**Background**

A firm rents out small assembly and test cells. Between hires the cells are stripped, moved and rebuilt by whoever is on shift, so their axes get knocks, wrong settings and little care. The firm needs a covered ball screw linear actuator with its own motor, to carry fixtures either lying level or standing upright.

**Goals**

- Stroke 100 mm, speed 500 mm/s.
- Payload 25 kg lying level, 10 kg upright.
- Thrust 180 N continuous, 535 N peak.
- Return to a position within 0.03 mm either way.
- Hold the load when power fails.
- Survive running into its end at full speed with 25 kg.
- Limit and home points that a fitter can shift with hand tools; a loose sensor plug must stop the axis.
- Greasing with all covers on.
- Screws dropped from above must not land on the running parts, and the top must bear a hand leaning with 100 N.

**Constraints**

- 1,500 a year, at a works cost of about 700 euros with motor.
- At most 620 mm long, 145 mm wide without the cabinet's cords, 80 mm high and 7 kg.
- Machine side, from below: M6 screws in two rows 78 mm apart at 50 mm pitch, and 6 mm dowels.
- Load side: two rows 90 mm apart, each with M5 screws 20 and 40 mm either side of a 5 mm dowel.
- The cabinet's amplifier drives 200 V servo motors of up to 100 W. Its four cords end in M12 plugs to IEC 61076-2 and may be tugged with 50 N.
- Dry indoor air with light dust. The cell's guards keep hands out.
- The maker is a light-metal machine shop. Its machining centre takes work up to 400 mm long; longer work goes on a router that can't tap. Tooling may cost 30,000 euros in all.

**Design reasoning**

### What the two payloads ask of the screw

Upright is the hard case. With a carriage of about 1.3 kg (estimate), the motor holds 11.3 kg × 9.81 = 111 N all the time. A 100 W motor gives 0.32 N m, 0.95 N m at peak, at 3,000 rpm. Thrust is 2π × torque × 0.9 / lead.

| Lead | Speed | Continuous thrust | Verdict |
|---|---|---|---|
| 5 mm | 250 mm/s | 362 N | half the speed |
| **10 mm** | **500 mm/s** | **181 N** | **chosen; 537 N at peak** |
| 20 mm | 1,000 mm/s | 90 N | can't hold 111 N |

So a 15 × 10 ball screw is driven directly, with no reducer. The coupling is rated 1.5 N m against the motor's 0.95 N m peak. It is a double disc type: the encoder sits on the motor, and one degree of play in a jaw coupling would cost 10/360 = 0.028 mm, nearly the whole allowance.

### Where the motor goes

| Motor | Size at the limits | Verdict |
|---|---|---|
| Beside the frame, by belt | 100 + 40 + 16 for sensors = 156 mm wide | over 145 |
| Under the frame, by belt | 72 + 40 = 112 mm high | over 80 |
| **In line, under the cover** | **546 mm long** | **chosen** |

The length adds up from the motor end: 22 free, 124 motor, 76 fixed support, 10.5 retainer and its gap, 14 stopper, 251.5 for carriage, nut flange and travel, 14 stopper, 18 free support. That is 530 mm, plus two 8 mm end covers.

### Getting the load out past a closed roof

A slot along the roof's middle would let a dropped screw fall straight on to the ball screw. Instead, the carriage reaches out sideways through two slots, 14 mm high, between the base's walls and the cover's edges. Its wings rise outside to the load face at 72 mm. The roof covers 38 mm either side of centre; the guide blocks reach 30. The price is two open side slots, which dust can enter.

The cover spans 290 mm between the supports. Taken as a simple beam with about 1,600 mm⁴, it sinks 100 × 290³ / (48 × 69,000 × 1,600) = 0.5 mm under the hand, and the carriage passes 1.5 mm below. Ledges on the motor's end cover carry its free end.

### One shoulder lines up rail, bearings and motor

One wide rail, 42 × 9.5 mm, lies under the screw with two blocks on it. Two narrow rails would need two seats cut parallel. Rail and fixed support lie against the same shoulder, cut with their seats in one clamping on the router.

The fixed support holds motor pilot and bearing seat in one piece, so the coupling has only small errors to take up. Two preloaded 7001 angular contact bearings take thrust both ways. At the other end a 6000 bearing slides in its bore, so the screw can grow as it warms. The nut and the free support have sideways play until they are tightened, so they find the screw's line.

At peak thrust a load that resists at the load face, 31 mm above the screw, tips the carriage with 535 × 31 / 55.5 = 299 N on each block; a higher load tips it more, and 25 kg adds about 125 N.

### Running into the end

Stopper to stopper is 140.5 mm: the 100 mm stroke, 9.5 mm to each limit sensor, then 10.5 and 11 mm to the stoppers. At peak thrust the payload alone stops in 25 × 0.5² / (2 × 535) = 5.8 mm; with carriage, screw and rotor I estimate 9 mm.

If the drive fails, a urethane stopper takes the blow. I allow 3,300 N at 4 mm of squash, an estimate. On the free support this acts 33.5 mm above the seat. A toe puts the two M4 screws 22 mm from the tipping edge, so each sees 3,300 × 33.5 / 22 / 2 = 2.5 kN. In the middle of the 18 mm body they would see 6.1 kN, over the 5.1 kN proof load of a class 8.8 screw. Dowels take the push itself.

### Switching points and four cords

Three slot sensors stand on two short rails, which slide along a T-slot in the base; a flag on the carriage passes through them. No cable moves. Each sensor conducts while its beam is clear, so a limit sensor that loses its plug stops the axis as the limit does.

The M12 connectors don't sit in the end cover behind the motor, as it would then come off with their wires attached. They go through a window in the back wall, on a steel plate that takes the cords' pull. The incoming earth and the motor's earth each have their own screw in the base, and the seats that carry the earth are kept free of anodising.

### Pieces, materials and processes

| Piece | Material | Process |
|---|---|---|
| Base, top cover, sensor rails | aluminium 6063-T6 | extruded, machined or drilled, anodised |
| Carriage | aluminium 6061-T6 | extruded, milled, anodised |
| Fixed and free supports | aluminium 6061-T6 | milled from bar, anodised |
| Retainer | steel C45 | milled, blackened |
| Collars, locknut | steel C45 | turned, blackened; collars ground |
| Thread pad | brass C360 | sawn from rod |
| End covers | ABS | injection moulded |
| Stoppers | TPU | injection moulded |
| Flag, connector bracket | stainless steel 304 | laser cut; flag bent |

The cost aim decides the base. Milled from a 100 × 45 mm bar it would start at 6.4 kg and end near 1.7 kg; extruded, only sole, seats, pockets, openings and holes remain to cut. In steel the same section would weigh 5.2 kg of the 7 allowed. The tooling money goes into four extrusion dies and two small moulds, and the supports stay milled. As the router can't tap, the base's threads are cut on a drill press; those in its floor run straight through, which lets the chips out.

Motor with brake and encoder, screw and nut, guide, bearings, coupling, sensors, connectors and fasteners are bought.

### Building and greasing

1. Screw the rail to the base and run its blocks on.
2. Build bearings, retainer and stopper into the fixed support, put it on the screw, tighten the locknut, and lower the group in.
3. Lower the carriage over the screw, which its open tunnel allows. Screw it to the blocks, then run in the nut and tighten it at the motor end.
4. Fit the free support and tighten it with the carriage beside it.
5. Fit connectors, coupling and motor; clamp the coupling from above.
6. Fit sensors and flag, then top cover and end covers.

The nut's nipple and one at each end of the carriage, which feeds the block there through a tube, look out of the side slots; a slim 12.5 mm coupler reaches them. A nipple straight in the motor-side block would lie under the top cover.

The tube's elbow stands 6.5 mm out of that block. With the stopper flat on the retainer, the elbow would touch the retainer just as the carriage meets the stopper. So the retainer carries the stopper on a 6 mm boss, which leaves 2 mm beyond the 4 mm of squash. At the idle end the other elbow has only 1 mm beyond it before the free support's toe, so the toe needs a notch there if the crash test shows more squash. The boss takes 3 mm from the way to each limit sensor, and no length.

### Check against the brief

- **Stroke, speed:** met, 100 mm and 500 mm/s.
- **Thrust:** 181 N and 537 N by calculation at 90% efficiency, barely above the targets: 180 N leaves 0.002 N m for the drag of seals and preloaded bearings, so a miss is likely. The screw needs a finer lead, turned faster, as more torque at 3,000 rpm would pass the amplifier's 100 W; then to be tested.
- **Payload:** upright, 111 N of 181 N is used. Level, 25 kg isn't shown yet: guide and bearing lives depend on duty and on how far the load overhangs, which the firm must state; to be worked out, then tested.
- **Repeatability:** to be tested. The screw's order doesn't limit the nut's play yet; it must ask for a preloaded nut or a play well under 0.03 mm.
- **Holding without power:** the motor's brake must hold 111 × 0.01 / 2π = 0.18 N m, which its order must state; to be tested.
- **Crash:** to be tested, for the guide as well as the stoppers. First compare the blocks' static rating with 3,300 × 31 / 55.5 = 1.8 kN each, more with a higher load.
- **Shifting the switching points:** met, with hex keys; a long shift also means laying the sensor's lead anew.
- **Loose sensor plug:** met for the two limit sensors by their wiring; missed for the home sensor, whose lost plug only reads as the home point. The cabinet's control makes up for most of this: before the axis goes to work, it is set to stop the axis when that sensor reads home while the motor's encoder places the carriage elsewhere; to be tested on the firm's cabinet. In the first 15.5 mm of the stroke the flag covers the sensor anyway, so there a lost plug stops the axis only once the carriage moves on. A shifted home point then has to be taught to it anew. The sockets have no latch, so hard use may cause needless stops. Both points stay open: they call for a home sensor with two opposite outputs, and for latched sockets.
- **Greasing with covers on:** all three nipples look out of the side slots. The slim coupler comes in aslant. At the nut's nipple its axis passes 6.9 mm from the wall's top edge, which leaves 6.9 - 12.5 / 2 = 0.65 mm to spare, and the other two have little more; to be tested.
- **Dropped screws:** met for the ball screw and nut, which lie under the roof. Small ones can still enter the side slots and reach the ledges beside the guide; to be tested. To keep them out, the slots need a lip or brush strip, which the model lacks.
- **Hand on top:** met by calculation, 0.5 mm of 1.5 mm.
- **Size:** met, 546 × 131 × 72 mm of 620 × 145 × 80 mm.
- **Mass:** 5.7 kg estimated; a count by groups with the motor gives 6.2 kg. Both are under 7; to be weighed.
- **Mounting patterns:** met, M6 rows 78 mm and M5 rows 90 mm apart, with dowels.
- **Amplifier, M12 cords:** met for 200 V and 100 W; the firm must still give the encoder's protocol and the cords' codings.
- **50 N tug:** met by calculation for one cord at a time, about 104 MPa in the connector plate against a yield of 205 MPa. That is for a straight pull; a sideways one is to be worked out.
- **Dust and hands:** the side slots have no seals, so the axis relies on light dust and the cell's guards.
- **Cost and tooling:** not costed; quotes must be held against 700 and 30,000 euros before release. Extrusions, direct drive, and end covers and stoppers that are alike at both ends serve them.

design.py (build123d, millimetres) builds the pieces and their assembly, and ends with product, the parts list, where each made piece names the folder of its shop programs. Its other words: bodies: what moves as one, the first standing still; joins: how the copies of a body hold; joints: a tree, each at 0 in the pose drawn; flexible: thin and springy; stops: copies that meet at the end of a range; couples: gears, screws, belts and cables; cables: drawn only; order: each copy with the way it comes from, and how far; show: about six seconds of the product at work; stands: false if it is held, hung or bolted down; mounted: what a wall, door or bench holds; in_place: wound, tied or threaded where it sits; carries: the load of its use; yearly: how many are made in a year; spec: the ratings, loads, sizes and flows of such a product; aside: pushed off its place meanwhile; drives: what moves each axis; tools: tool points with their payload; unit: two parts of one bought reducer or screw. Part 1 of 2:

FILE: design.py
"""X runs from the motor end of the base to the idle end; Z = 0 is the mounting face; the sensors are on -Y."""
from math import cos, radians, sin, tan

from build123d import *


# Metric coarse threads and clearance holes
PITCH = {2: 0.4, 2.5: 0.45, 3: 0.5, 4: 0.7, 5: 0.8, 6: 1.0}
CLEAR = {2: 2.4, 2.5: 2.9, 3: 3.4, 4: 4.5, 5: 5.5}
DRILL_POINT = 140
LEAD_IN = 0.5
STOCK = 0.5  # left on extruded faces that are milled

# The outline that base, top cover and end covers share
LENGTH, WIDTH, HEIGHT = 530, 100, 72
SKIRT_Z, SKIRT_R = 2, 3
KNEE_Z, KNEE_R = 41, 10
ROOF_Z, ROOF_Y, ROOF_R = 68, 31, 11
GROOVE_Y, GROOVE_W, GROOVE_DEPTH = 24.5, 1, 0.5
AXIS_Z = 41  # screw and motor

# Base
WALL_TOP_Z, WALL_TOP_Y, WALL_Y = 44, 44, 41
SOLE_Y = 46
LEDGE_Y, LEDGE_Z = 33, 13.5
SEAT_Z, SEAT_PLAY = 7.5, 0.2  # the rail and the fixed support lie against the datum shoulder on +Y
SHOULDER_Y, SHOULDER_Z = 24, 9
POCKET_W, POCKET_R, BAY_Z = 63, 11, 5.5
POCKETS = [(0, 140, BAY_Z), (LENGTH, 40, SEAT_Z)]  # the motor bay's floor and the free support's seat: end, length, floor
M4_SLOT = (5, 1.8, 7.4, 6.3)  # T-slot for ISO 4032 M4 nuts or leads: mouth, lip, width, depth
M3_SLOT = (3.3, 1.5, 5.8, 5.7)  # T-slot for square M3 nuts
UPPER_SLOT_Z, MIDDLE_SLOT_Z, LOW_SLOT_Z = 32, 20.5, 11.5
NOTCH_L, NOTCH_W, NOTCH_Y, NOTCH_T = 8.5, 7, 42.5, 4  # lead ways through the wall behind the upper slots' lips
MOUNT_Y, MOUNT_PITCH, MOUNT_END, MOUNT_COUNT = 39, 50, 25, 8
MOUNT_XS = [LENGTH - MOUNT_END - k * MOUNT_PITCH for k in range(MOUNT_COUNT)]
MOUNT_HOLES = [(x, s * MOUNT_Y) for s in (-1, 1) for x in MOUNT_XS[::s]]
MOUNT_DOWELS = [(x, s * MOUNT_Y) for x in (MOUNT_XS[0] - MOUNT_PITCH / 2, MOUNT_XS[-1] + MOUNT_PITCH / 2) for s in (-1, 1)]
MOUNT_TAP = (6, 8, 10.5)  # size, depth of thread, depth drilled
MOUNT_REAM = (6, 6, 6.1)  # size, depth reamed, depth drilled
REAM_STOCK = 0.2
END_SCREWS = [(s * y, z) for y, z in ((40, 10), (44, 39)) for s in (-1, 1)]
END_TAP = (3, 9, 11)

# Top cover
COVER_WALL, COVER_LIP_Z, COVER_GAP = 3, 58, 0.5  # a gap at each sawn end
COVER_SCREW_XS, COVER_SCREW_Y = (211.5, 520), 15
COVER_SCREWS = [(x, s * COVER_SCREW_Y) for x in COVER_SCREW_XS for s in (-1, 1)]
COVER_LAND_W = 10
COVER_TAP = (4, 8, 10)

# End cover
END_T, END_WALL, END_EDGE_R, DRAFT = 8, 2.4, 0.8, 1
END_BORE_D, END_BORE_DEPTH, END_BOSS_D = 7.5, 5.5, 11
PANEL_DEPTH, PANEL_R = 0.5, 1.5
PANELS = [(21, 60, 30), (53, 43, 20)]  # height of the middle, width, height
KNOCKOUT_Z, KNOCKOUT_W, KNOCKOUT_H, KNOCKOUT_GAP, BRIDGE_W = 21, 30, 19, 2, 1.5
RIB_Y, RIB_Z, RIB_T = 23.5, 39, 1.6
LUG_L, LUG_H, LUG_PLAY = 4, 12, 0.2  # ledges that carry the top cover when it is leant on

# Guide: one wide miniature rail of size 15 with two blocks
RAIL_X, RAIL_L, RAIL_W, RAIL_H = 225, 275, 42, 9.5
RAIL_END, RAIL_PITCH, RAIL_ROWS, RAIL_BORE_D, RAIL_BORE_DEPTH = 25, 40, 23, 8, 4.5
RAIL_HOLES = [(x, s * RAIL_ROWS / 2) for s in (-1, 1) for x in range(RAIL_END, RAIL_L, RAIL_PITCH)[::-s]]
RACE_Z, RACE_R, GUIDE_PLAY = 6.5, 1.5, 0.04
BLOCK_L, BLOCK_W, BLOCK_STEEL_L, GUIDE_H, BLOCK_GAP = 55.5, 60, 39, 16, 2.7
BLOCK_HOLES = [(x, y) for x in (-10, 10) for y in (-22.5, 22.5)]
BLOCK_THREAD, NIPPLE_Z, NIPPLE_THREAD = 4.5, 13, 3
BLOCK_SHIFT = -2  # of the pair, from the middle of the carriage
BLOCK_XS = [BLOCK_SHIFT + s * BLOCK_L / 2 for s in (-1, 1)]

# Carriage
CARRIAGE_X, CARRIAGE_L, CARRIAGE_W = 332, 100, 79
CARRIAGE_Z, DECK_Z, DECK_Y, DECK_FOOT_Y = SEAT_Z + GUIDE_H, 60.5, 29, 32
WING_Y, WING_T, ARM_Z, ARM_TOP_Z = 45, 9, 48, 56
WING_OUT = WING_Y + WING_T / 2
WING_PITCH, WING_TAP, WING_REAM = 20, (5, 12, 14.5), (5, 10, 11.5)
WING_HOLES = [(k * WING_PITCH, s * WING_Y) for s in (-1, 1) for k in (-2, -1, 1, 2)[::s]]
WING_DOWELS = [(0, s * WING_Y) for s in (-1, 1)]
TUNNEL_W = 18  # open below, so that the carriage is lowered over the screw
DATUM_Y, DATUM_H = -BLOCK_W / 2, 3  # a shoulder on both blocks' reference sides squares the carriage to the travel
BLOCK_SCREWS = [(bx + x, y) for bx in BLOCK_XS for x, y in BLOCK_HOLES]
BLOCK_SCREW_Z, BLOCK_BORE_D = 54.5, 7.5

# Ball nut
NUT_D, NUT_L, NUT_SEAT_D, NUT_BORE_DEPTH = 34, 40, 34.4, 41  # the play lets the nut find the bearings' axis before it is tightened
NUT_FLANGE_D, NUT_FLANGE_W, NUT_FLANGE_T = 57, 50, 11
NUT_PCD, NUT_HOLE_ANGLE, NUT_GRIP, NUT_BORE_D = 45, 30, 4.5, 9.5
NUT_HOLES = [(a * NUT_PCD / 2 * cos(radians(NUT_HOLE_ANGLE)), b * NUT_PCD / 2 * sin(radians(NUT_HOLE_ANGLE))) for a in (-1, 1) for b in (-a, a)]
NUT_TAP = (5, 8.8, 10.1)
NUT_X = CARRIAGE_X + CARRIAGE_L / 2

# Greasing: three angle nipples look out of the side slots, for a slim coupler of 12.5. One sits in the ball nut's port.
# The others, on the carriage's ends, each feed the block below through a riser and a tube
ANGLE_THREAD, ANGLE_KNEE, ANGLE_HEAD_L = 5, 5, 11
NUT_NIPPLE_TURN, FEED_NIPPLE_TURN = -30, 35
FEED_X, FEED_Y, FEED_Z = 39, 34.5, 46
FEED_XS = (FEED_X, 2 * BLOCK_SHIFT - FEED_X)  # mirrored about the pair of blocks, so that both tubes are alike
NUT_PORT, FEED_TAP, RISER_TAP = (6, 6, 7.5), (6, 7, 13), (3, 5, FEED_Z - CARRIAGE_Z)
ELBOW_W, ELBOW_H, ELBOW_Z, ELBOW_REACH, ELBOW_GRIP = 5, 6.5, GUIDE_H - NIPPLE_Z, 8, 5
TUBE_D, TUBE_BORE, TUBE_BEND, TUBE_SQUEEZE = 3, 1.8, 9, 0.04
BLOCK_PORT_X = BLOCK_XS[1] + BLOCK_L / 2

# Servo motor, 100 W with brake: 40 mm flange, pilot 30, two holes on a 46 circle, shaft 8 x 25
MOTOR_X, MOTOR_W, MOTOR_FLANGE_T = 146, 40, 5
STATOR_L, BRAKE_L, ENCODER_L = 56, 43, 25
PILOT_D, PILOT_L, PILOT_PLAY, MOTOR_PCD = 30, 2.5, 0.03, 46
MOTOR_SHAFT_D, MOTOR_SHAFT_L, ROTOR_D, ROTOR_L = 8, 25, 19, 36
MOTOR_HOLES = [(s * MOTOR_PCD / 2 * cos(radians(45)), s * MOTOR_PCD / 2 * sin(radians(45))) for s in (-1, 1)]
POWER_X, BRAKE_X, ENCODER_X = 105, 80, 35  # the motor's three sockets
PLUG_L, PLUG_H, PLUG_T, PAD_T, PLUG_NOSE = 17, 16, 9, 2, (8, 6, 4)
PLUG_SCREWS, PLUG_THREAD = [(-6, 5.5), (6, 5.5)], 4  # a key reaches them over the base's wall
PAD_Y = -MOTOR_W / 2 - PAD_T

# Supports: the datum shoulder sets the fixed one, and the screw sets the free one sideways.
# Their dowels stand in cross slots and take only the thrust
SUPPORT_W, SUPPORT_TOP_Z, FOOT_Z = RAIL_W, 62, 21
FIXED_L, MOTOR_PLATE_T, BEARING_WALL_T = 76, 12, 24
FIXED_SCREWS = [(x, s * 16) for x in (19, 45) for s in (-1, 1)]
FIXED_DOWELS = [(32, 0)]
SPARE_HOLE, SPARE_TAP = (MOTOR_PLATE_T / 2, -COVER_SCREW_Y), (4, 6, 8)  # a spare cover thread in the motor plate
FIXED_BEARING, FREE_BEARING = (12, 28, 8), (10, 26, 8)  # 7001 and 6000: bore, outside, width
FIXED_BORE_DEPTH, FIXED_SHOULDER_D = 18, 24
FREE_L, FREE_FOOT_W, FREE_TOE = 18, 62, 10  # the toe gives its screws the lever for a crash
FREE_X = LENGTH - FREE_L
FREE_SCREWS = [(-4, s * 25) for s in (-1, 1)]
FREE_DOWELS = [(12, s * 25) for s in (-1, 1)]
DOWEL_D, DOWEL_L, DOWEL_SUNK, DOWEL_PRESS, DOWEL_SLIP = 4, 20, 6, 0.02, 0.06  # tight in the base, free in the supports
DOWEL_SLOT_L, DOWEL_VENT_D = 5, 2.5  # a dowel stops on its hole's floor, and is knocked out through the vent
SUPPORT_SCREWS = [(MOTOR_X + x, y) for x, y in FIXED_SCREWS] + [(FREE_X + x, y) for x, y in FREE_SCREWS]
SEAT_HOLES = SUPPORT_SCREWS + [(RAIL_X + x, y) for x, y in RAIL_HOLES]
SUPPORT_DOWELS = [(MOTOR_X + x, y) for x, y in FIXED_DOWELS] + [(FREE_X + x, y) for x, y in FREE_DOWELS]

# Bearing retainer, collars, locknut, stoppers
RETAINER_W = SUPPORT_W - 2 * SEAT_PLAY
RETAINER_T, RETAINER_R, RETAINER_GAP = 4, 2, 0.5  # the gap lets its spigot squeeze even the narrowest pair of outer rings
RETAINER_BOSS_L = 6  # carries the stopper, and leaves room for a block's grease elbow when the stopper is squashed
SPIGOT_D, SPIGOT_L = FIXED_BEARING[1] - 0.1, FIXED_BORE_DEPTH - 2 * FIXED_BEARING[2] + RETAINER_GAP
RETAINER_HOLES, RETAINER_TAP = [(a * 10, b * 16) for a in (-1, 1) for b in (-a, a)], (3, 7, 8.5)
RETAINER_X = MOTOR_X + FIXED_L + RETAINER_GAP
STOPPER_X = RETAINER_X + RETAINER_T + RETAINER_BOSS_L
SINK_D = 6.8  # for ISO 10642 M3
BEARING_X = MOTOR_X + FIXED_L - FIXED_BORE_DEPTH
COLLAR_D, COLLAR_BORE, COLLAR_L, EDGE = 16.5, 12.1, 8, 0.3
LOCKNUT_D, LOCKNUT_L, LOCKNUT_FLATS, LOCKNUT_FLATS_L, LOCKNUT_PITCH = 22, 8, 19, 4.5, 1
THREAD_PAD_D, THREAD_PAD_L, SET_SCREW_L = 2.4, 2, 3
LOCKNUT_X = BEARING_X - COLLAR_L - LOCKNUT_L
STOPPER_D, STOPPER_BORE, STOPPER_L, STOPPER_R = 30, 17.5, 14, 1
STOPPER_SEAT_D, STOPPER_SEAT_L, STOPPER_NECK_L = 22, 2.5, 5
BARB_H, BARB_PLAY = 0.7, 0.2  # the neck's barb snaps behind its seat
FREE_BORE_DEPTH = FREE_L - STOPPER_SEAT_L

# Ball screw and coupling
SCREW_D, LEAD, BALL_R, BALL_CIRCLE = 15, 10, 1.65, 15.75
COUPLING_X, COUPLING_D, COUPLING_L, HUB_L, RING_L, DISC_T = 159, 25, 28, 9, 5, 0.5
CLAMP_XS, CLAMP_Y, CLAMP_SEAT, SLIT_W = (HUB_L / 2, COUPLING_L - HUB_L / 2), -8.5, 3, 1
RELIEF_X, RELIEF_W = 7.5, 0.4  # a cross slit frees each hub's clamping half
SCREW_X, COUPLING_SEAT_D, JOURNAL_PRESS = 175, 10, 0.01
THREAD_X, THREAD_L = COUPLING_X + COUPLING_L, 13
SHOULDER_X = BEARING_X + 2 * FIXED_BEARING[2] + COLLAR_L
FREE_BEARING_X, SCREW_END_X = 518, 529
SCREW_END_TAP = (4, 10, 14)  # DIN 332 D centre, by which the free bearing is drawn on
CIRCLIP_X, CIRCLIP_BORE, CIRCLIP_T = FREE_BEARING_X + FREE_BEARING[2], 9.6, 1  # DIN 471, shaft 10
TRAVEL = [STOPPER_X + STOPPER_L - CARRIAGE_X + CARRIAGE_L / 2, FREE_X - STOPPER_L - NUT_X - NUT_FLANGE_T]

# Sensor rails, sensors, flag
SENSOR_RAIL_XS, SENSOR_RAIL_L, SENSOR_RAIL_HOLES = (309, 440), 80, (-25, 25)
SHELF_W, SHELF_H, SHELF_Z, LEG_T, LEG_H = 16, 8, 24.5, 3, 18
SENSOR_Y = -WIDTH / 2 - SHELF_W / 2
SENSORS = [(297, -1), (322, 1), (436, 1)]  # near limit, home, far limit: the beam, and the way the pins point
SENSOR_W, SENSOR_H, SENSOR_SLOT, TOWER_L = 13.6, 15.5, 5, 7
SENSOR_BODY_END, SENSOR_BODY_H, TAB_L, TAB_T, SENSOR_HOLE_Y = 11, 6.2, 7, 3, 3.5
PIN_L, PIN_W, PIN_T, PIN_PITCH, PIN_Z = 6.4, 1.3, 0.5, 2.54, 2.8
SOCKET_L, SOCKET_W, SOCKET_H, CONTACT_GRIP = 10.8, 13, 4, 0.04
SLOT_COVER_L, SLOT_COVER_X = 72, 21  # strips, sunk in the upper slot, keep the leads in it
STRIP_T, STRIP_BARB, STRIP_LAND, STRIP_PLAY = 0.5, 0.5, 0.2, 0.05
STRIP_TIP, STRIP_BACK, STRIP_BACK_W = 0.5, 3.8, 4.5  # how deep the legs' tips and the back lie in the slot, and the back's width
SLOT_COVER_XS = [SLOT_COVER_X + k * SLOT_COVER_L for k in range(3)] + [268, 370]
SENSOR_SCREWS = [(x - way * (TOWER_L + TAB_L) / 2, SENSOR_Y + s * SENSOR_HOLE_Y) for x, way in SENSORS for s in (-1, 1)]
FLAG_W, FLAG_T, BEND_R, FLAG_CORNER_R, FLAG_TIP_R = 20, 1.5, 1.5, 2, 1
FLAG_TOP_Z, FLAG_STEP_Z, FLAG_TIP_Z = 63, 48, 34.5
FLAG_SCREW_XS, FLAG_SCREW_Z, FLAG_TAP = (-4, 4), 57, (3, 6, 7.2)

# The motor bay's wiring. The cabinet's cables screw on to four M12 connectors (IEC 61076-2) on the back wall,
# so that no cover comes off for them and both knockouts stay shut
INLETS = {"encoder": (8, 45), "sensor": (12, 45), "brake": (2, 0), "power": (4, 90)}  # poles, and the angle of the key
INLET_FIRST_X, INLET_PITCH, INLET_Z = ENCODER_X, 25, (UPPER_SLOT_Z + MIDDLE_SLOT_Z) / 2
INLET_XS = {name: INLET_FIRST_X + k * INLET_PITCH for k, name in enumerate(INLETS)}
INLET_D, INLET_FLAT, INLET_PLAY, INLET_FRONT, INLET_BACK, INLET_NUT_T = 12, 0.6, 0.2, 15, 8, 3
WINDOW_H, WINDOW_SPAN = 21, INLET_PITCH * (len(INLETS) - 1)
BRACKET_X, BRACKET_L, BRACKET_H, BRACKET_T, BRACKET_R = INLET_FIRST_X + WINDOW_SPAN / 2, 122, 24, 2.5, 3
BRACKET_HOLES = [(s * 54, INLET_Z - z) for s in (-1, 1) for z in (MIDDLE_SLOT_Z, UPPER_SLOT_Z)]
CLIP_X, CLIP_Y, CLIP_BORE, CLIP_T, CLIP_W, CLIP_REACH = 47, -16, 5, 1, 9, 7.5
CLIP_HOLE = (CLIP_X, CLIP_Y - CLIP_REACH)
EARTH_X, EARTH_Y, EARTH_LUG_T, EARTH_LUG_L, WASHER_T = 128, 26, 0.8, 12, 0.5
EARTH_HOLES = [(EARTH_X, s * EARTH_Y) for s in (1, -1)]  # the incoming earth, and the motor's
GROMMET_T, GROMMET_LIP, GROMMET_SQUEEZE = 0.8, 1.5, 0.15
BAY_HOLES = [(3, [CLIP_HOLE]), (4, EARTH_HOLES)]


# Sections and holes that several pieces use

def rounded(corners):
    """A face from corners (u, v, radius)."""
    with BuildSketch() as face:
        Polygon(*[c[:2] for c in corners], align=None)
        for radius in sorted({c[2] for c in corners} - {0}):
            places = [Vector(u, v) for u, v, r in corners if r == radius]
            fillet([v for v in face.vertices() if any((Vector(v.X, v.Y) - p).length < 1e-4 for p in places)], radius)
    return face.sketch


def both_sides(half):
    return half + [(-u, v, r) for u, v, r in reversed(half)]


def slope_y(z):
    """Half the outline's width on its slanted shoulder."""
    return WIDTH / 2 + (ROOF_Y - WIDTH / 2) * (z - KNEE_Z) / (ROOF_Z - KNEE_Z)


def t_slot(mouth, lip, width, depth):
    """Corners (across, into the wall, radius) of a T-slot."""
    return both_sides([(-mouth / 2, 0, 0.4), (-mouth / 2, lip, 0.4), (-width / 2, lip, 0.1), (-width / 2, depth, 0.4)])


def rod(d, start, end, mode=Mode.ADD):
    """A cylinder along Z of each current location."""
    with Locations((0, 0, (start + end) / 2)):
        Cylinder(d / 2, abs(end - start), mode=mode)


def cone(d_start, d_end, start, end, mode=Mode.ADD):
    with Locations((0, 0, (start + end) / 2)):
        Cone(d_start / 2, d_end / 2, end - start, mode=mode)


def block(xs, ys, zs, mode=Mode.ADD):
    with Locations(tuple(sum(span) / 2 for span in (xs, ys, zs))):
        Box(*[abs(b - a) for a, b in (xs, ys, zs)], mode=mode)


def centred(size):
    return -size / 2, size / 2


def drilled(d, depth):
    """A blind hole with its drill point, down from each current location."""
    rod(d, -depth, 0, Mode.SUBTRACT)
    cone(0, d, -depth - d / 2 / tan(radians(DRILL_POINT / 2)), -depth, Mode.SUBTRACT)


def tapped(size, thread, depth):
    drilled(size - PITCH[size], depth)
    rod(size, -thread, 0, Mode.SUBTRACT)


def reamed(size, seat, depth):
    drilled(size - REAM_STOCK, depth)
    rod(size, -seat, 0, Mode.SUBTRACT)


def bored(d, depth, lead_in=LEAD_IN):
    """A flat-bottomed seat with a lead-in."""
    rod(d, -depth, 0, Mode.SUBTRACT)
    cone(d, d + 2 * lead_in, -lead_in, 0, Mode.SUBTRACT)


def facing(way, x=0, y=0, z=0):
    """A place whose Z points that way."""
    turn = {"+X": (0, 90, 0), "-X": (0, -90, 0), "+Y": (-90, 0, 0), "-Y": (90, 0, 0), "+Z": (0, 0, 0), "-Z": (180, 0, 0)}
    return Location((x, y, z), turn[way])


GROOVE = [(GROOVE_Y + GROOVE_W / 2, ROOF_Z, 0), (GROOVE_Y, ROOF_Z - GROOVE_DEPTH, 0.4), (GROOVE_Y - GROOVE_W / 2, ROOF_Z, 0)]


def base_section():
    """The base as extruded, with stock on its sole and rail seat."""
    slots = [(WIDTH / 2 - deep, z + across, r)
             for z, slot in ((LOW_SLOT_Z, M3_SLOT), (MIDDLE_SLOT_Z, M4_SLOT), (UPPER_SLOT_Z, M4_SLOT))
             for across, deep, r in t_slot(*slot)]
    floor, seat_y = SEAT_Z + STOCK, RAIL_W / 2 - STOCK
    return rounded(both_sides([
        (SOLE_Y, -STOCK, 0.4), (SOLE_Y, SKIRT_Z, 0.5), (WIDTH / 2, SKIRT_Z, SKIRT_R), *slots, (WIDTH / 2, KNEE_Z, KNEE_R),
        (slope_y(WALL_TOP_Z), WALL_TOP_Z, 0.5), (WALL_TOP_Y, WALL_TOP_Z, 0.5), (WALL_Y, KNEE_Z, 1), (WALL_Y, LEDGE_Z, 1),
        (LEDGE_Y, LEDGE_Z, 1), (LEDGE_Y, floor, 1), (SHOULDER_Y, floor, 0.4), (SHOULDER_Y, SHOULDER_Z, 0.4),
        (seat_y, SHOULDER_Z, 0.4), (seat_y, floor, 0.4)]))


def cover_section():
    lean = Vector(WIDTH / 2 - ROOF_Y, ROOF_Z - KNEE_Z)
    inset, ceiling = COVER_WALL * lean.length / lean.Y, ROOF_Z - COVER_WALL
    near, far = COVER_SCREW_Y - COVER_LAND_W / 2, COVER_SCREW_Y + COVER_LAND_W / 2
    return rounded(both_sides([
        (near, ceiling, 1), (near, SUPPORT_TOP_Z, 0.5), (far, SUPPORT_TOP_Z, 0.5), (far, ceiling, 1),
        (slope_y(ceiling) - inset, ceiling, ROOF_R - COVER_WALL), (slope_y(COVER_LIP_Z) - inset, COVER_LIP_Z, 0.5),
        (slope_y(COVER_LIP_Z), COVER_LIP_Z, 0.4), (ROOF_Y, ROOF_Z, ROOF_R), *GROOVE]))


def carriage_section():
    """The carriage as extruded, with stock on its block seats, datum shoulder and wing tops."""
    low, top, wing_in = CARRIAGE_Z - STOCK, HEIGHT + STOCK, WING_OUT - WING_T
    lip, lead_in = CARRIAGE_Z - DATUM_H, STOCK + LEAD_IN
    upper = both_sides([(CARRIAGE_W / 2, ARM_Z, 1), (WING_OUT, ARM_Z, 0.4), (WING_OUT, top, 0.4), (wing_in, top, 0.4),
                        (wing_in, ARM_TOP_Z, 1), (DECK_FOOT_Y, ARM_TOP_Z, 1), (DECK_Y, DECK_Z, 1)])
    shoulder = [(-CARRIAGE_W / 2, lip, 0.4), (DATUM_Y - LEAD_IN, lip, 0.4), (DATUM_Y + STOCK, lip + lead_in, 0.4), (DATUM_Y + STOCK, low, 0.4)]
    with BuildSketch() as section:
        add(rounded([(CARRIAGE_W / 2, low, 0.4), *upper, *shoulder]))
        with Locations((0, low)):
            SlotCenterToCenter(2 * (AXIS_Z - low), TUNNEL_W, rotation=90, mode=Mode.SUBTRACT)
    return section.sketch


def sensor_rail_section():
    """The origin is the upper edge of the face that lies on the base."""
    slots = [(-SHELF_W / 2 + s * SENSOR_HOLE_Y - across, -deep, r) for s in (1, -1) for across, deep, r in t_slot(*M3_SLOT)]
    return rounded([(0, -LEG_H, 0.4), (0, 0, 0.4), *slots, (-SHELF_W, 0, 0.4), (-SHELF_W, -SHELF_H, 0.4),
                    (-LEG_T, -SHELF_H, 1), (-LEG_T, -LEG_H, 0.4)])


def end_outline(skirt_r=SKIRT_R):
    return rounded(both_sides([(WIDTH / 2, SKIRT_Z, skirt_r), (WIDTH / 2, KNEE_Z, KNEE_R), (ROOF_Y, ROOF_Z, ROOF_R)]))


def end_cover_room():
    """The hollow of an end cover, before ribs and bosses."""
    with BuildPart() as room:
        with BuildSketch():
            add(end_outline(END_WALL + 1))
            offset(amount=-END_WALL)
        extrude(amount=END_T - END_WALL, taper=DRAFT)
        fillet(room.edges().group_by(Axis.Z)[-1], END_WALL / 4)
    return room.part


# Pieces that the maker makes

def make_base():
    with BuildPart() as base:
        extrude(Plane.YZ * base_section(), LENGTH, dir=(1, 0, 0))
        block((0, LENGTH), centred(WIDTH), (-STOCK, 0), Mode.SUBTRACT)
        block((0, LENGTH), (-RAIL_W / 2 - SEAT_PLAY, RAIL_W / 2), (SEAT_Z, LEDGE_Z), Mode.SUBTRACT)
        for end, length, floor in POCKETS:
            with BuildSketch(Plane.XY.offset(floor)), Locations((end, 0)):
                RectangleRounded(2 * length, POCKET_W, POCKET_R)
            extrude(amount=LEDGE_Z - floor, mode=Mode.SUBTRACT)
        for y in (-NOTCH_Y, NOTCH_Y):
            with BuildSketch(Plane.XZ.offset(y)), Locations([(x, z) for x in (0, LENGTH) for z in (MIDDLE_SLOT_Z, UPPER_SLOT_Z)]):
                SlotOverall(2 * NOTCH_L, NOTCH_W)
            extrude(amount=NOTCH_T / 2, both=True, mode=Mode.SUBTRACT)
        with BuildSketch(Plane.XZ.offset(-WIDTH / 2)), Locations((BRACKET_X, INLET_Z)):
            SlotCenterToCenter(WINDOW_SPAN, WINDOW_H)
        extrude(amount=WIDTH / 2 - WALL_Y, mode=Mode.SUBTRACT)
        for size, places in [(4, SEAT_HOLES), *BAY_HOLES]:
            with Locations(places):
                rod(size, 0, SEAT_Z, Mode.SUBTRACT)
        with Locations([(x, y, SEAT_Z) for x, y in SUPPORT_DOWELS]):
            bored(DOWEL_D - DOWEL_PRESS, DOWEL_SUNK, EDGE)
            rod(DOWEL_VENT_D, -SEAT_Z, 0, Mode.SUBTRACT)
        with Locations([facing("-Z", x, y) for x, y in MOUNT_HOLES]):
            tapped(*MOUNT_TAP)
        with Locations([facing("-Z", x, y) for x, y in MOUNT_DOWELS]):
            reamed(*MOUNT_REAM)
        with Locations([facing(way, x, y, z) for way, x in (("-X", 0), ("+X", LENGTH)) for y, z in END_SCREWS]):
            tapped(*END_TAP)
    return base.part


def make_top_cover():
    with BuildPart() as cover:
        extrude(Plane.YZ.offset(COVER_GAP) * cover_section(), LENGTH - 2 * COVER_GAP, dir=(1, 0, 0))
        with Locations(COVER_SCREWS):
            rod(CLEAR[4], SUPPORT_TOP_Z, ROOF_Z, Mode.SUBTRACT)
    return cover.part


def make_end_cover():
    """Its rim lies on Z = 0 and its outer face looks along +Z; Y is the height."""
    room = end_cover_room()
    with BuildPart() as webs:
        with BuildSketch(), Locations(END_SCREWS):
            Circle(END_BOSS_D / 2)
        extrude(amount=END_T - END_WALL, taper=-DRAFT)
        for place, size in (((-RIB_Y, RIB_Z), (RIB_T, WIDTH)), ((RIB_Y, RIB_Z), (RIB_T, WIDTH)), ((0, RIB_Z), (WIDTH, RIB_T))):
            with BuildSketch(Plane.XY.offset(END_T - END_WALL)), Locations(place):
                Rectangle(*size)
            extrude(amount=END_WALL - END_T, taper=DRAFT)
        with BuildSketch(Plane.XY.offset(END_T - END_WALL)), Locations([(y, z / 2) for y, z in END_SCREWS[:2]]):
            Rectangle(END_BOSS_D / 2, END_SCREWS[0][1])  # ties the lower bosses to the rim
        extrude(amount=END_WALL - END_T, taper=DRAFT)
        add(room, mode=Mode.INTERSECT)
    with BuildPart() as cover:
        extrude(end_outline(), END_T, taper=DRAFT)
        fillet(cover.edges().group_by(Axis.Z)[-1], END_EDGE_R)
        with BuildSketch(), Locations((0, 0), (-2 * GROOVE_Y, 0)):
            add(rounded(GROOVE))
        extrude(amount=END_T + 1, dir=(0, -tan(radians(DRAFT)) * 0.8, 1), mode=Mode.SUBTRACT)
        add(room, mode=Mode.SUBTRACT)
        add(webs.part)
        with BuildSketch(), Locations([(s * RIB_Y, ROOF_Z - COVER_WALL - LUG_PLAY - LUG_H / 2) for s in (-1, 1)]):
            Rectangle(RIB_T - 2 * (END_T - END_WALL) * tan(radians(DRAFT)), LUG_H)
        extrude(amount=-LUG_L, taper=DRAFT)
        with BuildSketch(Plane.XY.offset(END_T)):
            for z, width, height in PANELS:
                with Locations((0, z)):
                    RectangleRounded(width, height, PANEL_R)
        extrude(amount=-PANEL_DEPTH, taper=5 * DRAFT, mode=Mode.SUBTRACT)
        with BuildSketch(Plane.XY.offset(END_T)), Locations((0, KNOCKOUT_Z)):
            SlotOverall(KNOCKOUT_W, KNOCKOUT_H)
            SlotOverall(KNOCKOUT_W - 2 * KNOCKOUT_GAP, KNOCKOUT_H - 2 * KNOCKOUT_GAP, mode=Mode.SUBTRACT)
            Rectangle(WIDTH, BRIDGE_W, mode=Mode.SUBTRACT)
            Rectangle(BRIDGE_W, WIDTH, mode=Mode.SUBTRACT)
        extrude(amount=-END_WALL, taper=3 * DRAFT, mode=Mode.SUBTRACT)
        with Locations(END_SCREWS):
            cone(END_BORE_D - 0.2, END_BORE_D, END_T - END_BORE_DEPTH, END_T, Mode.SUBTRACT)
            cone(CLEAR[3], CLEAR[3] + 0.1, 0, END_T - END_BORE_DEPTH, Mode.SUBTRACT)
    return cover.part


def make_carriage():
    with BuildPart() as carriage:
        extrude(Plane.YZ * carriage_section(), CARRIAGE_L / 2, both=True)
        block(centred(CARRIAGE_L), centred(WIDTH), (HEIGHT, HEIGHT + STOCK), Mode.SUBTRACT)
        block(centred(CARRIAGE_L), (DATUM_Y, WIDTH / 2), (0, CARRIAGE_Z), Mode.SUBTRACT)
        with Locations(facing("+X", CARRIAGE_L / 2, 0, AXIS_Z)):
            bored(NUT_SEAT_D, NUT_BORE_DEPTH)
        with Locations([facing("+X", CARRIAGE_L / 2, y, AXIS_Z + z) for y, z in NUT_HOLES]):
            tapped(*NUT_TAP)
        with Locations(BLOCK_SCREWS):
            rod(CLEAR[4], CARRIAGE_Z, DECK_Z, Mode.SUBTRACT)
            rod(BLOCK_BORE_D, BLOCK_SCREW_Z, DECK_Z, Mode.SUBTRACT)
        with Locations([(x, y, HEIGHT) for x, y in WING_HOLES]):
            tapped(*WING_TAP)
        with Locations([(x, y, HEIGHT) for x, y in WING_DOWELS]):
            reamed(*WING_REAM)
        with Locations([facing("-Y", x, -WING_OUT, FLAG_SCREW_Z) for x in FLAG_SCREW_XS]):
            tapped(*FLAG_TAP)
        with Locations([facing(way, x, FEED_Y, FEED_Z) for way, x in (("+X", CARRIAGE_L / 2), ("-X", -CARRIAGE_L / 2))]):
            tapped(*FEED_TAP)
        with Locations([facing("-Z", x, FEED_Y, CARRIAGE_Z) for x in FEED_XS]):
            tapped(*RISER_TAP)
    return carriage.part


def dowel_slots(places, grow=0.0):
    with BuildSketch(Plane.XY.offset(SEAT_Z)) as slots, Locations(places):
        SlotOverall(DOWEL_SLOT_L + 2 * grow, DOWEL_D + DOWEL_SLIP + 2 * grow, rotation=90)
    return slots.sketch


def support_holes(screws, dowels, cover_x):
    """Screw holes and dowel slots through a support's foot, and the top cover's threads."""
    with Locations(screws):
        rod(CLEAR[4], SEAT_Z, FOOT_Z, Mode.SUBTRACT)
    extrude(dowel_slots(dowels), FOOT_Z - SEAT_Z, mode=Mode.SUBTRACT)
    extrude(dowel_slots(dowels, EDGE), EDGE, taper=45, mode=Mode.SUBTRACT)
    with Locations([(cover_x, s * COVER_SCREW_Y, SUPPORT_TOP_Z) for s in (-1, 1)]):
        tapped(*COVER_TAP)


def make_fixed_support():
    """Motor plate, coupling pocket and bearing wall in one; X = 0 is the motor's face."""
    with BuildPart() as support:
        block((0, FIXED_L), centred(SUPPORT_W), (SEAT_Z, SUPPORT_TOP_Z))
        chamfer(support.edges().filter_by(Axis.X).group_by(Axis.Z)[0], EDGE)
        block((MOTOR_PLATE_T, FIXED_L - BEARING_WALL_T), centred(SUPPORT_W), (FOOT_Z, SUPPORT_TOP_Z), Mode.SUBTRACT)
        with Locations(facing("-X", 0, 0, AXIS_Z)):
            bored(PILOT_D, MOTOR_PLATE_T)
        with Locations([facing("+X", 0, y, AXIS_Z + z) for y, z in MOTOR_HOLES]):
            rod(4, 0, MOTOR_PLATE_T, Mode.SUBTRACT)
        with Locations(facing("+X", FIXED_L, 0, AXIS_Z)):
            bored(FIXED_BEARING[1], FIXED_BORE_DEPTH)
            rod(FIXED_SHOULDER_D, -BEARING_WALL_T, 0, Mode.SUBTRACT)
        with Locations([facing("+X", FIXED_L, y, AXIS_Z + z) for y, z in RETAINER_HOLES]):
            tapped(*RETAINER_TAP)
        support_holes(FIXED_SCREWS, FIXED_DOWELS, COVER_SCREW_XS[0] - MOTOR_X)
        with Locations((*SPARE_HOLE, SUPPORT_TOP_Z)):
            tapped(*SPARE_TAP)
    return support.part


def make_free_support():
    """The bearing floats in its bore; the smaller bore takes the stopper's neck."""
    with BuildPart() as support:
        block((0, FREE_L), centred(SUPPORT_W), (SEAT_Z, SUPPORT_TOP_Z))
        block((-FREE_TOE, FREE_L), centred(FREE_FOOT_W), (SEAT_Z, FOOT_Z))
        with Locations(facing("+X", FREE_L, 0, AXIS_Z)):
            bored(FREE_BEARING[1], FREE_BORE_DEPTH)
            rod(STOPPER_SEAT_D, -FREE_L, 0, Mode.SUBTRACT)
        support_holes(FREE_SCREWS, FREE_DOWELS, COVER_SCREW_XS[1] - FREE_X)
    return support.part


def make_retainer():
    with BuildPart() as retainer:
        with BuildSketch(Plane.YZ):
            RectangleRounded(RETAINER_W, RETAINER_W, RETAINER_R)
        extrude(amount=RETAINER_T)
        with Locations(facing("-X")):
            rod(SPIGOT_D, 0, SPIGOT_L)
        chamfer(retainer.edges().group_by(Axis.X)[0], EDGE)
        with Locations(facing("+X", RETAINER_T)):
            rod(STOPPER_D, 0, RETAINER_BOSS_L)
        with Locations(facing("+X", RETAINER_T + RETAINER_BOSS_L)):
            bored(STOPPER_SEAT_D, STOPPER_SEAT_L)
            rod(FIXED_SHOULDER_D, -RETAINER_T - RETAINER_BOSS_L - SPIGOT_L, -STOPPER_SEAT_L, Mode.SUBTRACT)
        with Locations([facing("+X", RETAINER_T, y, z) for y, z in RETAINER_HOLES]):
            CounterSinkHole(CLEAR[3] / 2, SINK_D / 2, RETAINER_T, 90)
    return retainer.part


def make_collar():
    with BuildPart() as collar:
        rod(COLLAR_D, 0, COLLAR_L)
        rod(COLLAR_BORE, 0, COLLAR_L, Mode.SUBTRACT)
        chamfer(collar.edges().filter_by(GeomType.CIRCLE), EDGE)
    return collar.part


def make_locknut():
    """M12 x 1, with spanner flats and an M3 set screw in one corner."""
    with BuildPart() as nut:
        rod(LOCKNUT_D, 0, LOCKNUT_L)
        chamfer(nut.edges().filter_by(GeomType.CIRCLE), LEAD_IN)
        with BuildSketch():
            Circle(LOCKNUT_D)
            Rectangle(LOCKNUT_FLATS, LOCKNUT_FLATS, rotation=45, mode=Mode.SUBTRACT)
        extrude(amount=LOCKNUT_FLATS_L, mode=Mode.SUBTRACT)
        rod(FIXED_BEARING[0], 0, LOCKNUT_L, Mode.SUBTRACT)
        with Locations(facing("-X", z=LOCKNUT_L / 2)):
            rod(3, 0, LOCKNUT_D, Mode.SUBTRACT)
    return nut.part


def make_thread_pad():
    """Brass between the set screw and the ball screw's thread."""
    with BuildPart() as pad:
        rod(THREAD_PAD_D, 0, THREAD_PAD_L)
    return pad.part


def stopper_section():
    """Half a stopper in (radius, length): the barbed neck below 0, the buffer above."""
    bore, neck, outside = STOPPER_BORE / 2, STOPPER_SEAT_D / 2, STOPPER_D / 2
    lean, catch = tan(radians(DRAFT)), -STOPPER_SEAT_L - BARB_PLAY
    return [(bore + lean * (STOPPER_L + STOPPER_NECK_L), -STOPPER_NECK_L, 0), (neck - LEAD_IN, -STOPPER_NECK_L, 0),
            (neck + BARB_H, catch - LEAD_IN, 0), (neck + BARB_H, catch, 0), (neck, catch, 0), (neck, 0, 0), (outside, 0, 0),
            (outside - lean * STOPPER_L, STOPPER_L, STOPPER_R), (bore, STOPPER_L, 0)]


def make_stopper():
    with BuildPart() as stopper:
        revolve(Plane.XZ * rounded(stopper_section()), Axis.Z)
    return stopper.part


def make_sensor_rail():
    with BuildPart() as rail:
        extrude(Plane.YZ * sensor_rail_section(), SENSOR_RAIL_L / 2, both=True)
        with Locations([facing("-Y", x, 0, LOW_SLOT_Z - SHELF_Z) for x in SENSOR_RAIL_HOLES]):
            rod(CLEAR[3], 0, LEG_T, Mode.SUBTRACT)
    return rail.part


def make_flag():
    """Y = 0 lies on the wing."""
    blade, outer = SENSOR_Y + WING_OUT + FLAG_T / 2, BEND_R + FLAG_T
    side = rounded([(0, FLAG_TOP_Z, 0), (-FLAG_T, FLAG_TOP_Z, 0), (-FLAG_T, FLAG_STEP_Z + FLAG_T, BEND_R),
                    (blade - FLAG_T, FLAG_STEP_Z + FLAG_T, outer), (blade - FLAG_T, FLAG_TIP_Z, 0), (blade, FLAG_TIP_Z, 0),
                    (blade, FLAG_STEP_Z, BEND_R), (0, FLAG_STEP_Z, outer)])
    with BuildPart() as flag:
        extrude(Plane.YZ * side, FLAG_W / 2, both=True)
        fillet(flag.edges().filter_by(Axis.Y).group_by(Axis.Z)[-1], FLAG_CORNER_R)
        fillet(flag.edges().filter_by(Axis.Y).group_by(Axis.Z)[0], FLAG_TIP_R)
        with Locations([facing("-Y", x, 0, FLAG_SCREW_Z) for x in FLAG_SCREW_XS]):
            rod(CLEAR[3], 0, FLAG_T, Mode.SUBTRACT)
    return flag.part


def bracket_blank():
    with BuildSketch() as blank:
        RectangleRounded(BRACKET_L, BRACKET_H, BRACKET_R)
        with Locations([(x - BRACKET_X, 0) for x in INLET_XS.values()]):
            Circle((INLET_D + INLET_PLAY) / 2, mode=Mode.SUBTRACT)
            with Locations((0, (INLET_D + INLET_PLAY) / 2)):
                Rectangle(INLET_D, 2 * INLET_FLAT)  # keeps the connector from turning
        with Locations(BRACKET_HOLES):
            Circle(CLEAR[4] / 2, mode=Mode.SUBTRACT)
    return blank.sketch


def make_connector_bracket():
    """Z = 0 lies on the back wall, over its window; it is screwed to nuts in the two upper slots."""
    with BuildPart() as bracket:
        extrude(bracket_blank(), BRACKET_T)
    return bracket.part


# Bought units: their outer and mounting sizes, with their insides

def rail_section(play=0.0):
    with BuildSketch() as section:
        Rectangle(RAIL_W + 2 * play, RAIL_H + 10 * play, align=(Align.CENTER, Align.MIN))
        with Locations([(s * RAIL_W / 2, RACE_Z) for s in (-1, 1)]):
            Circle(RACE_R - play, mode=Mode.SUBTRACT)
    return Plane.YZ * section.sketch


def make_guide_rail():
    with BuildPart() as rail:
        extrude(rail_section(), RAIL_L)
        chamfer(rail.edges().group_by(Axis.Z)[-1], EDGE)
        with Locations([(x, y, RAIL_H) for x, y in RAIL_HOLES]):
            CounterBoreHole(CLEAR[4] / 2, RAIL_BORE_D / 2, RAIL_BORE_DEPTH)
    return rail.part


def make_guide_block():
    """A steel body between two end caps with seals."""
    with BuildPart() as runner:
        block(centred(BLOCK_STEEL_L), centred(BLOCK_W), (BLOCK_GAP, GUIDE_H))
        block(centred(BLOCK_L), centred(BLOCK_W - 1), (BLOCK_GAP, GUIDE_H - 0.4))
        extrude(rail_section(GUIDE_PLAY), BLOCK_L, both=True, mode=Mode.SUBTRACT)  # ridges for the preloaded rows of balls
        with Locations(BLOCK_HOLES):
            rod(4, GUIDE_H - BLOCK_THREAD, GUIDE_H, Mode.SUBTRACT)
        with Locations(facing("+X", BLOCK_L / 2, 0, NIPPLE_Z)):
            rod(3, -NIPPLE_THREAD - 1, 0, Mode.SUBTRACT)
    return runner.part


def make_angle_nipple():
    """M6, with a DIN 71412 cone head that leans 45 degrees toward +Y; its taper thread is tightened until it points the right way."""
    head = Location((0, 0, ANGLE_KNEE), (-45, 0, 0))
    with BuildPart() as nipple:
        extrude(hexagon(9, 0), ANGLE_KNEE + 3)
        chamfer(nipple.edges().group_by(Axis.Z)[-1], LEAD_IN)
        shank(6, ANGLE_THREAD)
        with Locations(head):
            rod(4.8, 0, ANGLE_HEAD_L - 4)
            cone(4.8, 6.5, ANGLE_HEAD_L - 4, ANGLE_HEAD_L - 2.5)
            cone(6.5, 4, ANGLE_HEAD_L - 2.5, ANGLE_HEAD_L)
            rod(1.8, -0.5, ANGLE_HEAD_L, Mode.SUBTRACT)  # without its check ball
        rod(2.5, -ANGLE_THREAD, ANGLE_KNEE + 1, Mode.SUBTRACT)
    return nipple.part


def make_grease_elbow():
    """Its body swivels on a hollow M3 screw; the tube is pushed in from +X."""
    with BuildPart() as elbow:
        block(centred(ELBOW_W), centred(ELBOW_W), (0, ELBOW_H - 1))
        extrude(hexagon(4, 0), ELBOW_H)
        shank(3, NIPPLE_THREAD)
        with Locations(facing("+X", z=ELBOW_Z)):
            rod(ELBOW_W - 0.2, 0, ELBOW_REACH)
            rod(TUBE_BORE, -1, ELBOW_REACH, Mode.SUBTRACT)
        with Locations(facing("+X", ELBOW_REACH, 0, ELBOW_Z)):
            bored(TUBE_D - TUBE_SQUEEZE, ELBOW_GRIP, EDGE)
        rod(1.2, -NIPPLE_THREAD, ELBOW_Z, Mode.SUBTRACT)
    return elbow.part


def make_grease_tube():
    """From the elbow under the carriage, round the block's corner, to the elbow in its port."""
    stop, corner_x = ELBOW_REACH - ELBOW_GRIP, BLOCK_PORT_X + ELBOW_Z
    with BuildPart() as tube:
        with BuildLine() as run:
            FilletPolyline((FEED_X + stop, FEED_Y), (corner_x, FEED_Y), (corner_x, stop), radius=TUBE_BEND)
        with BuildSketch(Plane.YZ.offset(FEED_X + stop)), Locations((FEED_Y, 0)):
            Circle(TUBE_D / 2)
            Circle(TUBE_BORE / 2, mode=Mode.SUBTRACT)
        sweep(path=run.wire())
    return tube.part


def make_ball_screw():
    """Along Z, from the coupling end."""
    thread, shoulder, free, clip, end = (x - SCREW_X for x in (THREAD_X, SHOULDER_X, FREE_BEARING_X, CIRCLIP_X, SCREW_END_X))
    with BuildPart() as turn:
        with BuildLine():
            track = Helix(LEAD, LEAD, BALL_CIRCLE / 2)
        with BuildSketch(Plane.XZ), Locations((BALL_CIRCLE / 2, 0)):
            Circle(BALL_R)
        sweep(path=track, is_frenet=True)
    with BuildPart() as screw:
        rod(COUPLING_SEAT_D, 0, thread)
        rod(FIXED_BEARING[0], thread, thread + THREAD_L)
        rod(FIXED_BEARING[0] + JOURNAL_PRESS, thread + THREAD_L, shoulder)
        rod(SCREW_D, shoulder, free)
        rod(FREE_BEARING[0] + JOURNAL_PRESS, free, end)
        rims = screw.edges().filter_by(GeomType.CIRCLE).group_by(Axis.Z)
        chamfer([*rims[0], rims[1].sort_by(SortBy.RADIUS)[-1], *rims[-1]], LEAD_IN)
        rod(SCREW_D, clip, clip + CIRCLIP_T + 0.1, Mode.SUBTRACT)
        rod(CIRCLIP_BORE, clip, clip + CIRCLIP_T + 0.1)
        with Locations((0, 0, end)):
            tapped(*SCREW_END_TAP)
        for z in range(int(shoulder) + LEAD // 2, int(free) - LEAD, LEAD):  # whole turns; the rolled groove runs out at both shoulders
            with Locations(Location((0, 0, z), (0, 0, 90))):
                add(turn.part, mode=Mode.SUBTRACT, clean=False)
    return screw.part


def make_ball_nut():
    """X = 0 is the face of the flange that lies on the carriage."""
    with BuildPart() as nut:
        with BuildSketch(Plane.YZ):
            Circle(NUT_FLANGE_D / 2)
            Rectangle(NUT_FLANGE_W, NUT_D, mode=Mode.INTERSECT)
        extrude(amount=NUT_FLANGE_T)
        with Locations(facing("+X")):
            rod(NUT_D, -NUT_L, 0)
        chamfer(nut.edges().group_by(Axis.X)[0], LEAD_IN)
        with Locations(facing("+X")):
            rod(SCREW_D + 0.1, -NUT_L, NUT_FLANGE_T, Mode.SUBTRACT)  # without its groove and balls
            rod(22, -NUT_L, 0.5 - NUT_L, Mode.SUBTRACT)  # wipers
            rod(22, NUT_FLANGE_T - 0.5, NUT_FLANGE_T, Mode.SUBTRACT)
        with Locations([facing("+X", NUT_FLANGE_T, y, z) for y, z in NUT_HOLES]):
            CounterBoreHole(CLEAR[5] / 2, NUT_BORE_D / 2, NUT_FLANGE_T - NUT_GRIP, NUT_FLANGE_T)
        with Locations(facing("-Y", NUT_FLANGE_T / 2, -NUT_FLANGE_W / 2)):
            tapped(*NUT_PORT)  # grease port
            rod(2, -NUT_FLANGE_W / 2, 0, Mode.SUBTRACT)
    return nut.part


def make_inner_ring(bore, outside, width):
    with BuildPart() as ring:
        rod(bore + 0.32 * (outside - bore), 0, width)
        rod(bore, 0, width, Mode.SUBTRACT)
    return ring.part


def make_outer_ring(bore, outside, width):
    """With the room of balls and shields."""
    with BuildPart() as ring:
        rod(outside, 0, width)
        rod(outside - 4, 0, width, Mode.SUBTRACT)
        rod(outside - 4, EDGE, width - EDGE)
        rod(bore + 0.32 * (outside - bore) + 0.1, 0, width, Mode.SUBTRACT)
    return ring.part


def make_circlip():
    with BuildPart() as clip:
        with BuildSketch():
            with Locations((0.3, 0)):
                Circle(CIRCLIP_BORE / 2 + 1.5)
            with Locations((-6, 2), (-6, -2)):
                Circle(1.6)
                Circle(0.75, mode=Mode.SUBTRACT)
            Circle(CIRCLIP_BORE / 2, mode=Mode.SUBTRACT)
            Rectangle(CIRCLIP_BORE, 1, align=(Align.MAX, Align.CENTER), mode=Mode.SUBTRACT)
        extrude(amount=CIRCLIP_T)
    return clip.part


def make_coupling():
    """Two slit hubs and a middle ring; each disc pack is bolted twice to its hub and twice to the ring."""
    gap = (COUPLING_L - RING_L) / 2 - HUB_L
    with BuildPart() as coupling:
        with Locations(facing("+X", COUPLING_L / 2)):
            rod(COUPLING_D, *centred(RING_L))
        with Locations(facing("+X"), facing("-X", COUPLING_L)):
            rod(COUPLING_D, 0, HUB_L)
            rod(COUPLING_D - 1, HUB_L + (gap - DISC_T) / 2, HUB_L + (gap + DISC_T) / 2)
            with PolarLocations(9.3, 2, 45):
                rod(4, HUB_L, HUB_L + gap - 0.3)
            with PolarLocations(9.3, 2, 135):
                rod(4, HUB_L + 0.3, HUB_L + gap)
        with Locations(facing("+X")):
            rod(12, HUB_L, COUPLING_L - HUB_L, Mode.SUBTRACT)
        for way, x, bore in (("-X", 0, MOTOR_SHAFT_D), ("+X", COUPLING_L, COUPLING_SEAT_D)):
            with Locations(facing(way, x)):
                bored(bore, HUB_L, EDGE)
        with Locations([(x, 0, COUPLING_D / 4) for x in (RELIEF_X, COUPLING_L - RELIEF_X)]):
            Box(RELIEF_W, COUPLING_D, COUPLING_D / 2, mode=Mode.SUBTRACT)
        with Locations([(x, CLAMP_Y) for x in CLAMP_XS]):
            Box(HUB_L, COUPLING_D / 2, SLIT_W, mode=Mode.SUBTRACT)
            rod(2.5, -COUPLING_D / 2, 0, Mode.SUBTRACT)
            rod(CLEAR[2.5], 0, CLAMP_SEAT, Mode.SUBTRACT)
            rod(5, CLAMP_SEAT, COUPLING_D / 2, Mode.SUBTRACT)
    return coupling.part


def plug_nose():
    """The keyed outline of a motor plug's nose, on XZ."""
    with BuildSketch() as nose:
        Rectangle(*PLUG_NOSE[:2])
        chamfer(nose.vertices().group_by(Axis.Y)[-1], 1.5)
    return Plane.XZ * nose.sketch

def motor_section(start, length, socket_x, width=MOTOR_W):
    """A length of the motor's case behind its face, fluted at the corners for the flange screws, with one socket."""
    x = socket_x - MOTOR_X
    with BuildPart() as case:
        with BuildSketch(Plane.YZ.offset(-start)):
            Rectangle(width, width)
            with PolarLocations(MOTOR_PCD / 2 + 2, 4, 45):
                Circle(6, mode=Mode.SUBTRACT)
        extrude(amount=-length)
        chamfer(case.edges().group_by(Axis.X)[0], LEAD_IN)
        block((x - PLUG_L / 2, x + PLUG_L / 2), (PAD_Y, 0), centred(PLUG_H))
        extrude(Pos(x, PAD_Y) * plug_nose(), PLUG_NOSE[2], dir=(0, 1, 0), mode=Mode.SUBTRACT)
        with Locations([facing("-Y", x + u, PAD_Y, v) for u, v in PLUG_SCREWS]):
            rod(2, -PLUG_THREAD, 0, Mode.SUBTRACT)
    return case.part


def make_motor_stator():
    with BuildPart() as stator:
        add(motor_section(MOTOR_FLANGE_T, STATOR_L - MOTOR_FLANGE_T, POWER_X))
        with BuildSketch(Plane.YZ):
            RectangleRounded(MOTOR_W, MOTOR_W, 3)
            with Locations(MOTOR_HOLES):
                Circle(CLEAR[4] / 2, mode=Mode.SUBTRACT)
        extrude(amount=-MOTOR_FLANGE_T)
        with Locations(facing("+X")):
            rod(PILOT_D - PILOT_PLAY, 0, PILOT_L)
        chamfer(stator.edges().group_by(Axis.X)[-1], EDGE)
        with Locations(facing("+X", -STATOR_L / 2)):
            rod(ROTOR_D + 1, *centred(ROTOR_L + 0.1), Mode.SUBTRACT)
            rod(MOTOR_SHAFT_D + 0.1, -STATOR_L, STATOR_L, Mode.SUBTRACT)
    return stator.part


def make_motor_brake():
    with BuildPart() as brake:
        add(motor_section(STATOR_L, BRAKE_L, BRAKE_X))
        with Locations(facing("-X")):
            rod(MOTOR_SHAFT_D + 0.1, STATOR_L, STATOR_L + BRAKE_L, Mode.SUBTRACT)
    return brake.part


def make_motor_encoder():
    with BuildPart() as encoder:
        add(motor_section(STATOR_L + BRAKE_L, ENCODER_L, ENCODER_X, MOTOR_W - 1))
        with Locations(facing("-X", -STATOR_L - BRAKE_L)):
            rod(MOTOR_SHAFT_D + 1, 0, ENCODER_L / 2 + 1, Mode.SUBTRACT)
    return encoder.part


def make_motor_rotor():
    with BuildPart() as rotor:
        with Locations(facing("+X")):
            rod(MOTOR_SHAFT_D, -STATOR_L - BRAKE_L - ENCODER_L / 2, MOTOR_SHAFT_L)
            rod(ROTOR_D, -(STATOR_L + ROTOR_L) / 2, -(STATOR_L - ROTOR_L) / 2)
        chamfer(rotor.edges().group_by(Axis.X)[-1], LEAD_IN)
    return rotor.part


def make_motor_plug():
    """Y = 0 lies on the motor's socket."""
    with BuildPart() as plug:
        with BuildSketch(Plane.XZ):
            RectangleRounded(PLUG_L, PLUG_H, 2)
            with Locations(PLUG_SCREWS):
                Circle(CLEAR[2] / 2, mode=Mode.SUBTRACT)
        extrude(amount=PLUG_T)
        extrude(plug_nose(), PLUG_NOSE[2] - 0.5, dir=(0, 1, 0))
        chamfer(plug.edges().group_by(Axis.Y)[-1], EDGE)
    return plug.part


def make_inlet(name):
    """An M12 x 1 panel connector with a metal shell and a flat; its collar bears on the bracket's back at Z = 0."""
    poles, key_angle = INLETS[name]
    floor = INLET_FRONT - 9
    with BuildPart() as inlet:
        rod(INLET_D, 0, INLET_FRONT)
        chamfer(inlet.edges().group_by(Axis.Z)[-1], LEAD_IN)
        block(centred(INLET_D), (INLET_D / 2 - INLET_FLAT, INLET_D), (0, INLET_FRONT), Mode.SUBTRACT)
        extrude(hexagon(15, 0), -INLET_BACK / 2)
        rod(INLET_D, -INLET_BACK, 0)
        with Locations((0, 0, INLET_FRONT)):
            bored(8.4, INLET_FRONT - floor, EDGE)
        with PolarLocations(4.2, 1, key_angle):
            rod(1.4, floor, INLET_FRONT - 1)
        with PolarLocations(2.7, poles, 180 / poles):  # all pins on one circle
            rod(0.8, floor, INLET_FRONT - 3)
    return inlet.part


def make_inlet_nut():
    with BuildPart() as nut:
        extrude(hexagon(15, 0), INLET_NUT_T)
        rod(INLET_D, 0, INLET_NUT_T, Mode.SUBTRACT)
    return nut.part


def make_cable_clip():
    with BuildPart() as clip:
        block(centred(CLIP_W), (-3.5, CLIP_REACH), (0, 2 * CLIP_T))
        with Locations(facing("+X", 0, CLIP_REACH, CLIP_T + CLIP_BORE / 2)):
            rod(CLIP_BORE + 2 * CLIP_T, *centred(CLIP_W))
            rod(CLIP_BORE, *centred(CLIP_W), Mode.SUBTRACT)
        rod(CLEAR[3], 0, 2 * CLIP_T, Mode.SUBTRACT)
    return clip.part


def make_slot_cover():
    """It goes in back first and lies on the leads; the barbs near its legs' tips spring out behind the lips. Y = 0 is the outside of the wall."""
    mouth, lip, _, _ = M4_SLOT
    neck, barb, root = mouth / 2 - STRIP_PLAY, mouth / 2 + STRIP_BARB, STRIP_BACK_W / 2
    half = [(root, STRIP_BACK, 0), (barb, lip + STRIP_LAND, 0), (barb, lip, 0), (neck, lip, 0), (neck, STRIP_TIP, 0),
            (neck - STRIP_T, STRIP_TIP, 0), (root - STRIP_T, STRIP_BACK - STRIP_T, STRIP_T / 2)]
    with BuildPart() as strip:
        extrude(Plane.ZY * rounded(both_sides(half)), SLOT_COVER_L, dir=(1, 0, 0))
    return strip.part


def make_grommet():
    """It slides into a notch from the base's end, and the end cover keeps it there. Y = 0 is the inside of the wall."""
    wall = WIDTH / 2 - M4_SLOT[3] - WALL_Y
    with BuildPart() as grommet:
        for start, thick, along, across in ((-GROMMET_T, GROMMET_T, GROMMET_LIP, GROMMET_LIP), (0, wall, 0, GROMMET_SQUEEZE), (wall, GROMMET_T, GROMMET_LIP, 0)):
            with BuildSketch(Plane.XZ.offset(start)):
                SlotOverall(2 * (NOTCH_L + along), NOTCH_W + 2 * across)
                SlotOverall(2 * (NOTCH_L - GROMMET_T), NOTCH_W - 2 * GROMMET_T, mode=Mode.SUBTRACT)
            extrude(amount=thick)
        split(bisect_by=Plane.YZ)
    return grommet.part


def make_earth_lug():
    with BuildPart() as lug:
        rod(8, 0, EARTH_LUG_T)
        block((-EARTH_LUG_L, 0), centred(3), (0, EARTH_LUG_T))
        with Locations(facing("+X", -EARTH_LUG_L, 0, 1.8)):
            rod(3.2, 0, 5)
        rod(4.3, 0, EARTH_LUG_T, Mode.SUBTRACT)
    return lug.part


def make_photo_sensor():
    """The beam crosses the slot above the origin."""
    with BuildPart() as sensor:
        block(centred(TOWER_L), centred(SENSOR_W), (0, SENSOR_H))
        block(centred(TOWER_L), centred(SENSOR_SLOT), (SENSOR_BODY_H, SENSOR_H), Mode.SUBTRACT)
        chamfer(sensor.edges().filter_by(Axis.X).group_by(Axis.Z)[-1], 0.7)
        block((TOWER_L / 2, SENSOR_BODY_END), centred(SENSOR_W), (0, SENSOR_BODY_H))
        block((-TOWER_L / 2 - TAB_L, -TOWER_L / 2), centred(SENSOR_W), (0, TAB_T))
        with Locations([(-(TOWER_L + TAB_L) / 2, s * SENSOR_HOLE_Y) for s in (-1, 1)]):
            rod(3.5, 0, TAB_T, Mode.SUBTRACT)
        block((4.5, 7.5), centred(2), (SENSOR_BODY_H, SENSOR_BODY_H + 0.3))  # indicator window
    return sensor.part


def make_sensor_pin():
    with BuildPart() as pin:
        block((0, PIN_L), centred(PIN_W), centred(PIN_T))
        chamfer(pin.edges().filter_by(Axis.Z).group_by(Axis.X)[-1], EDGE)
    return pin.part
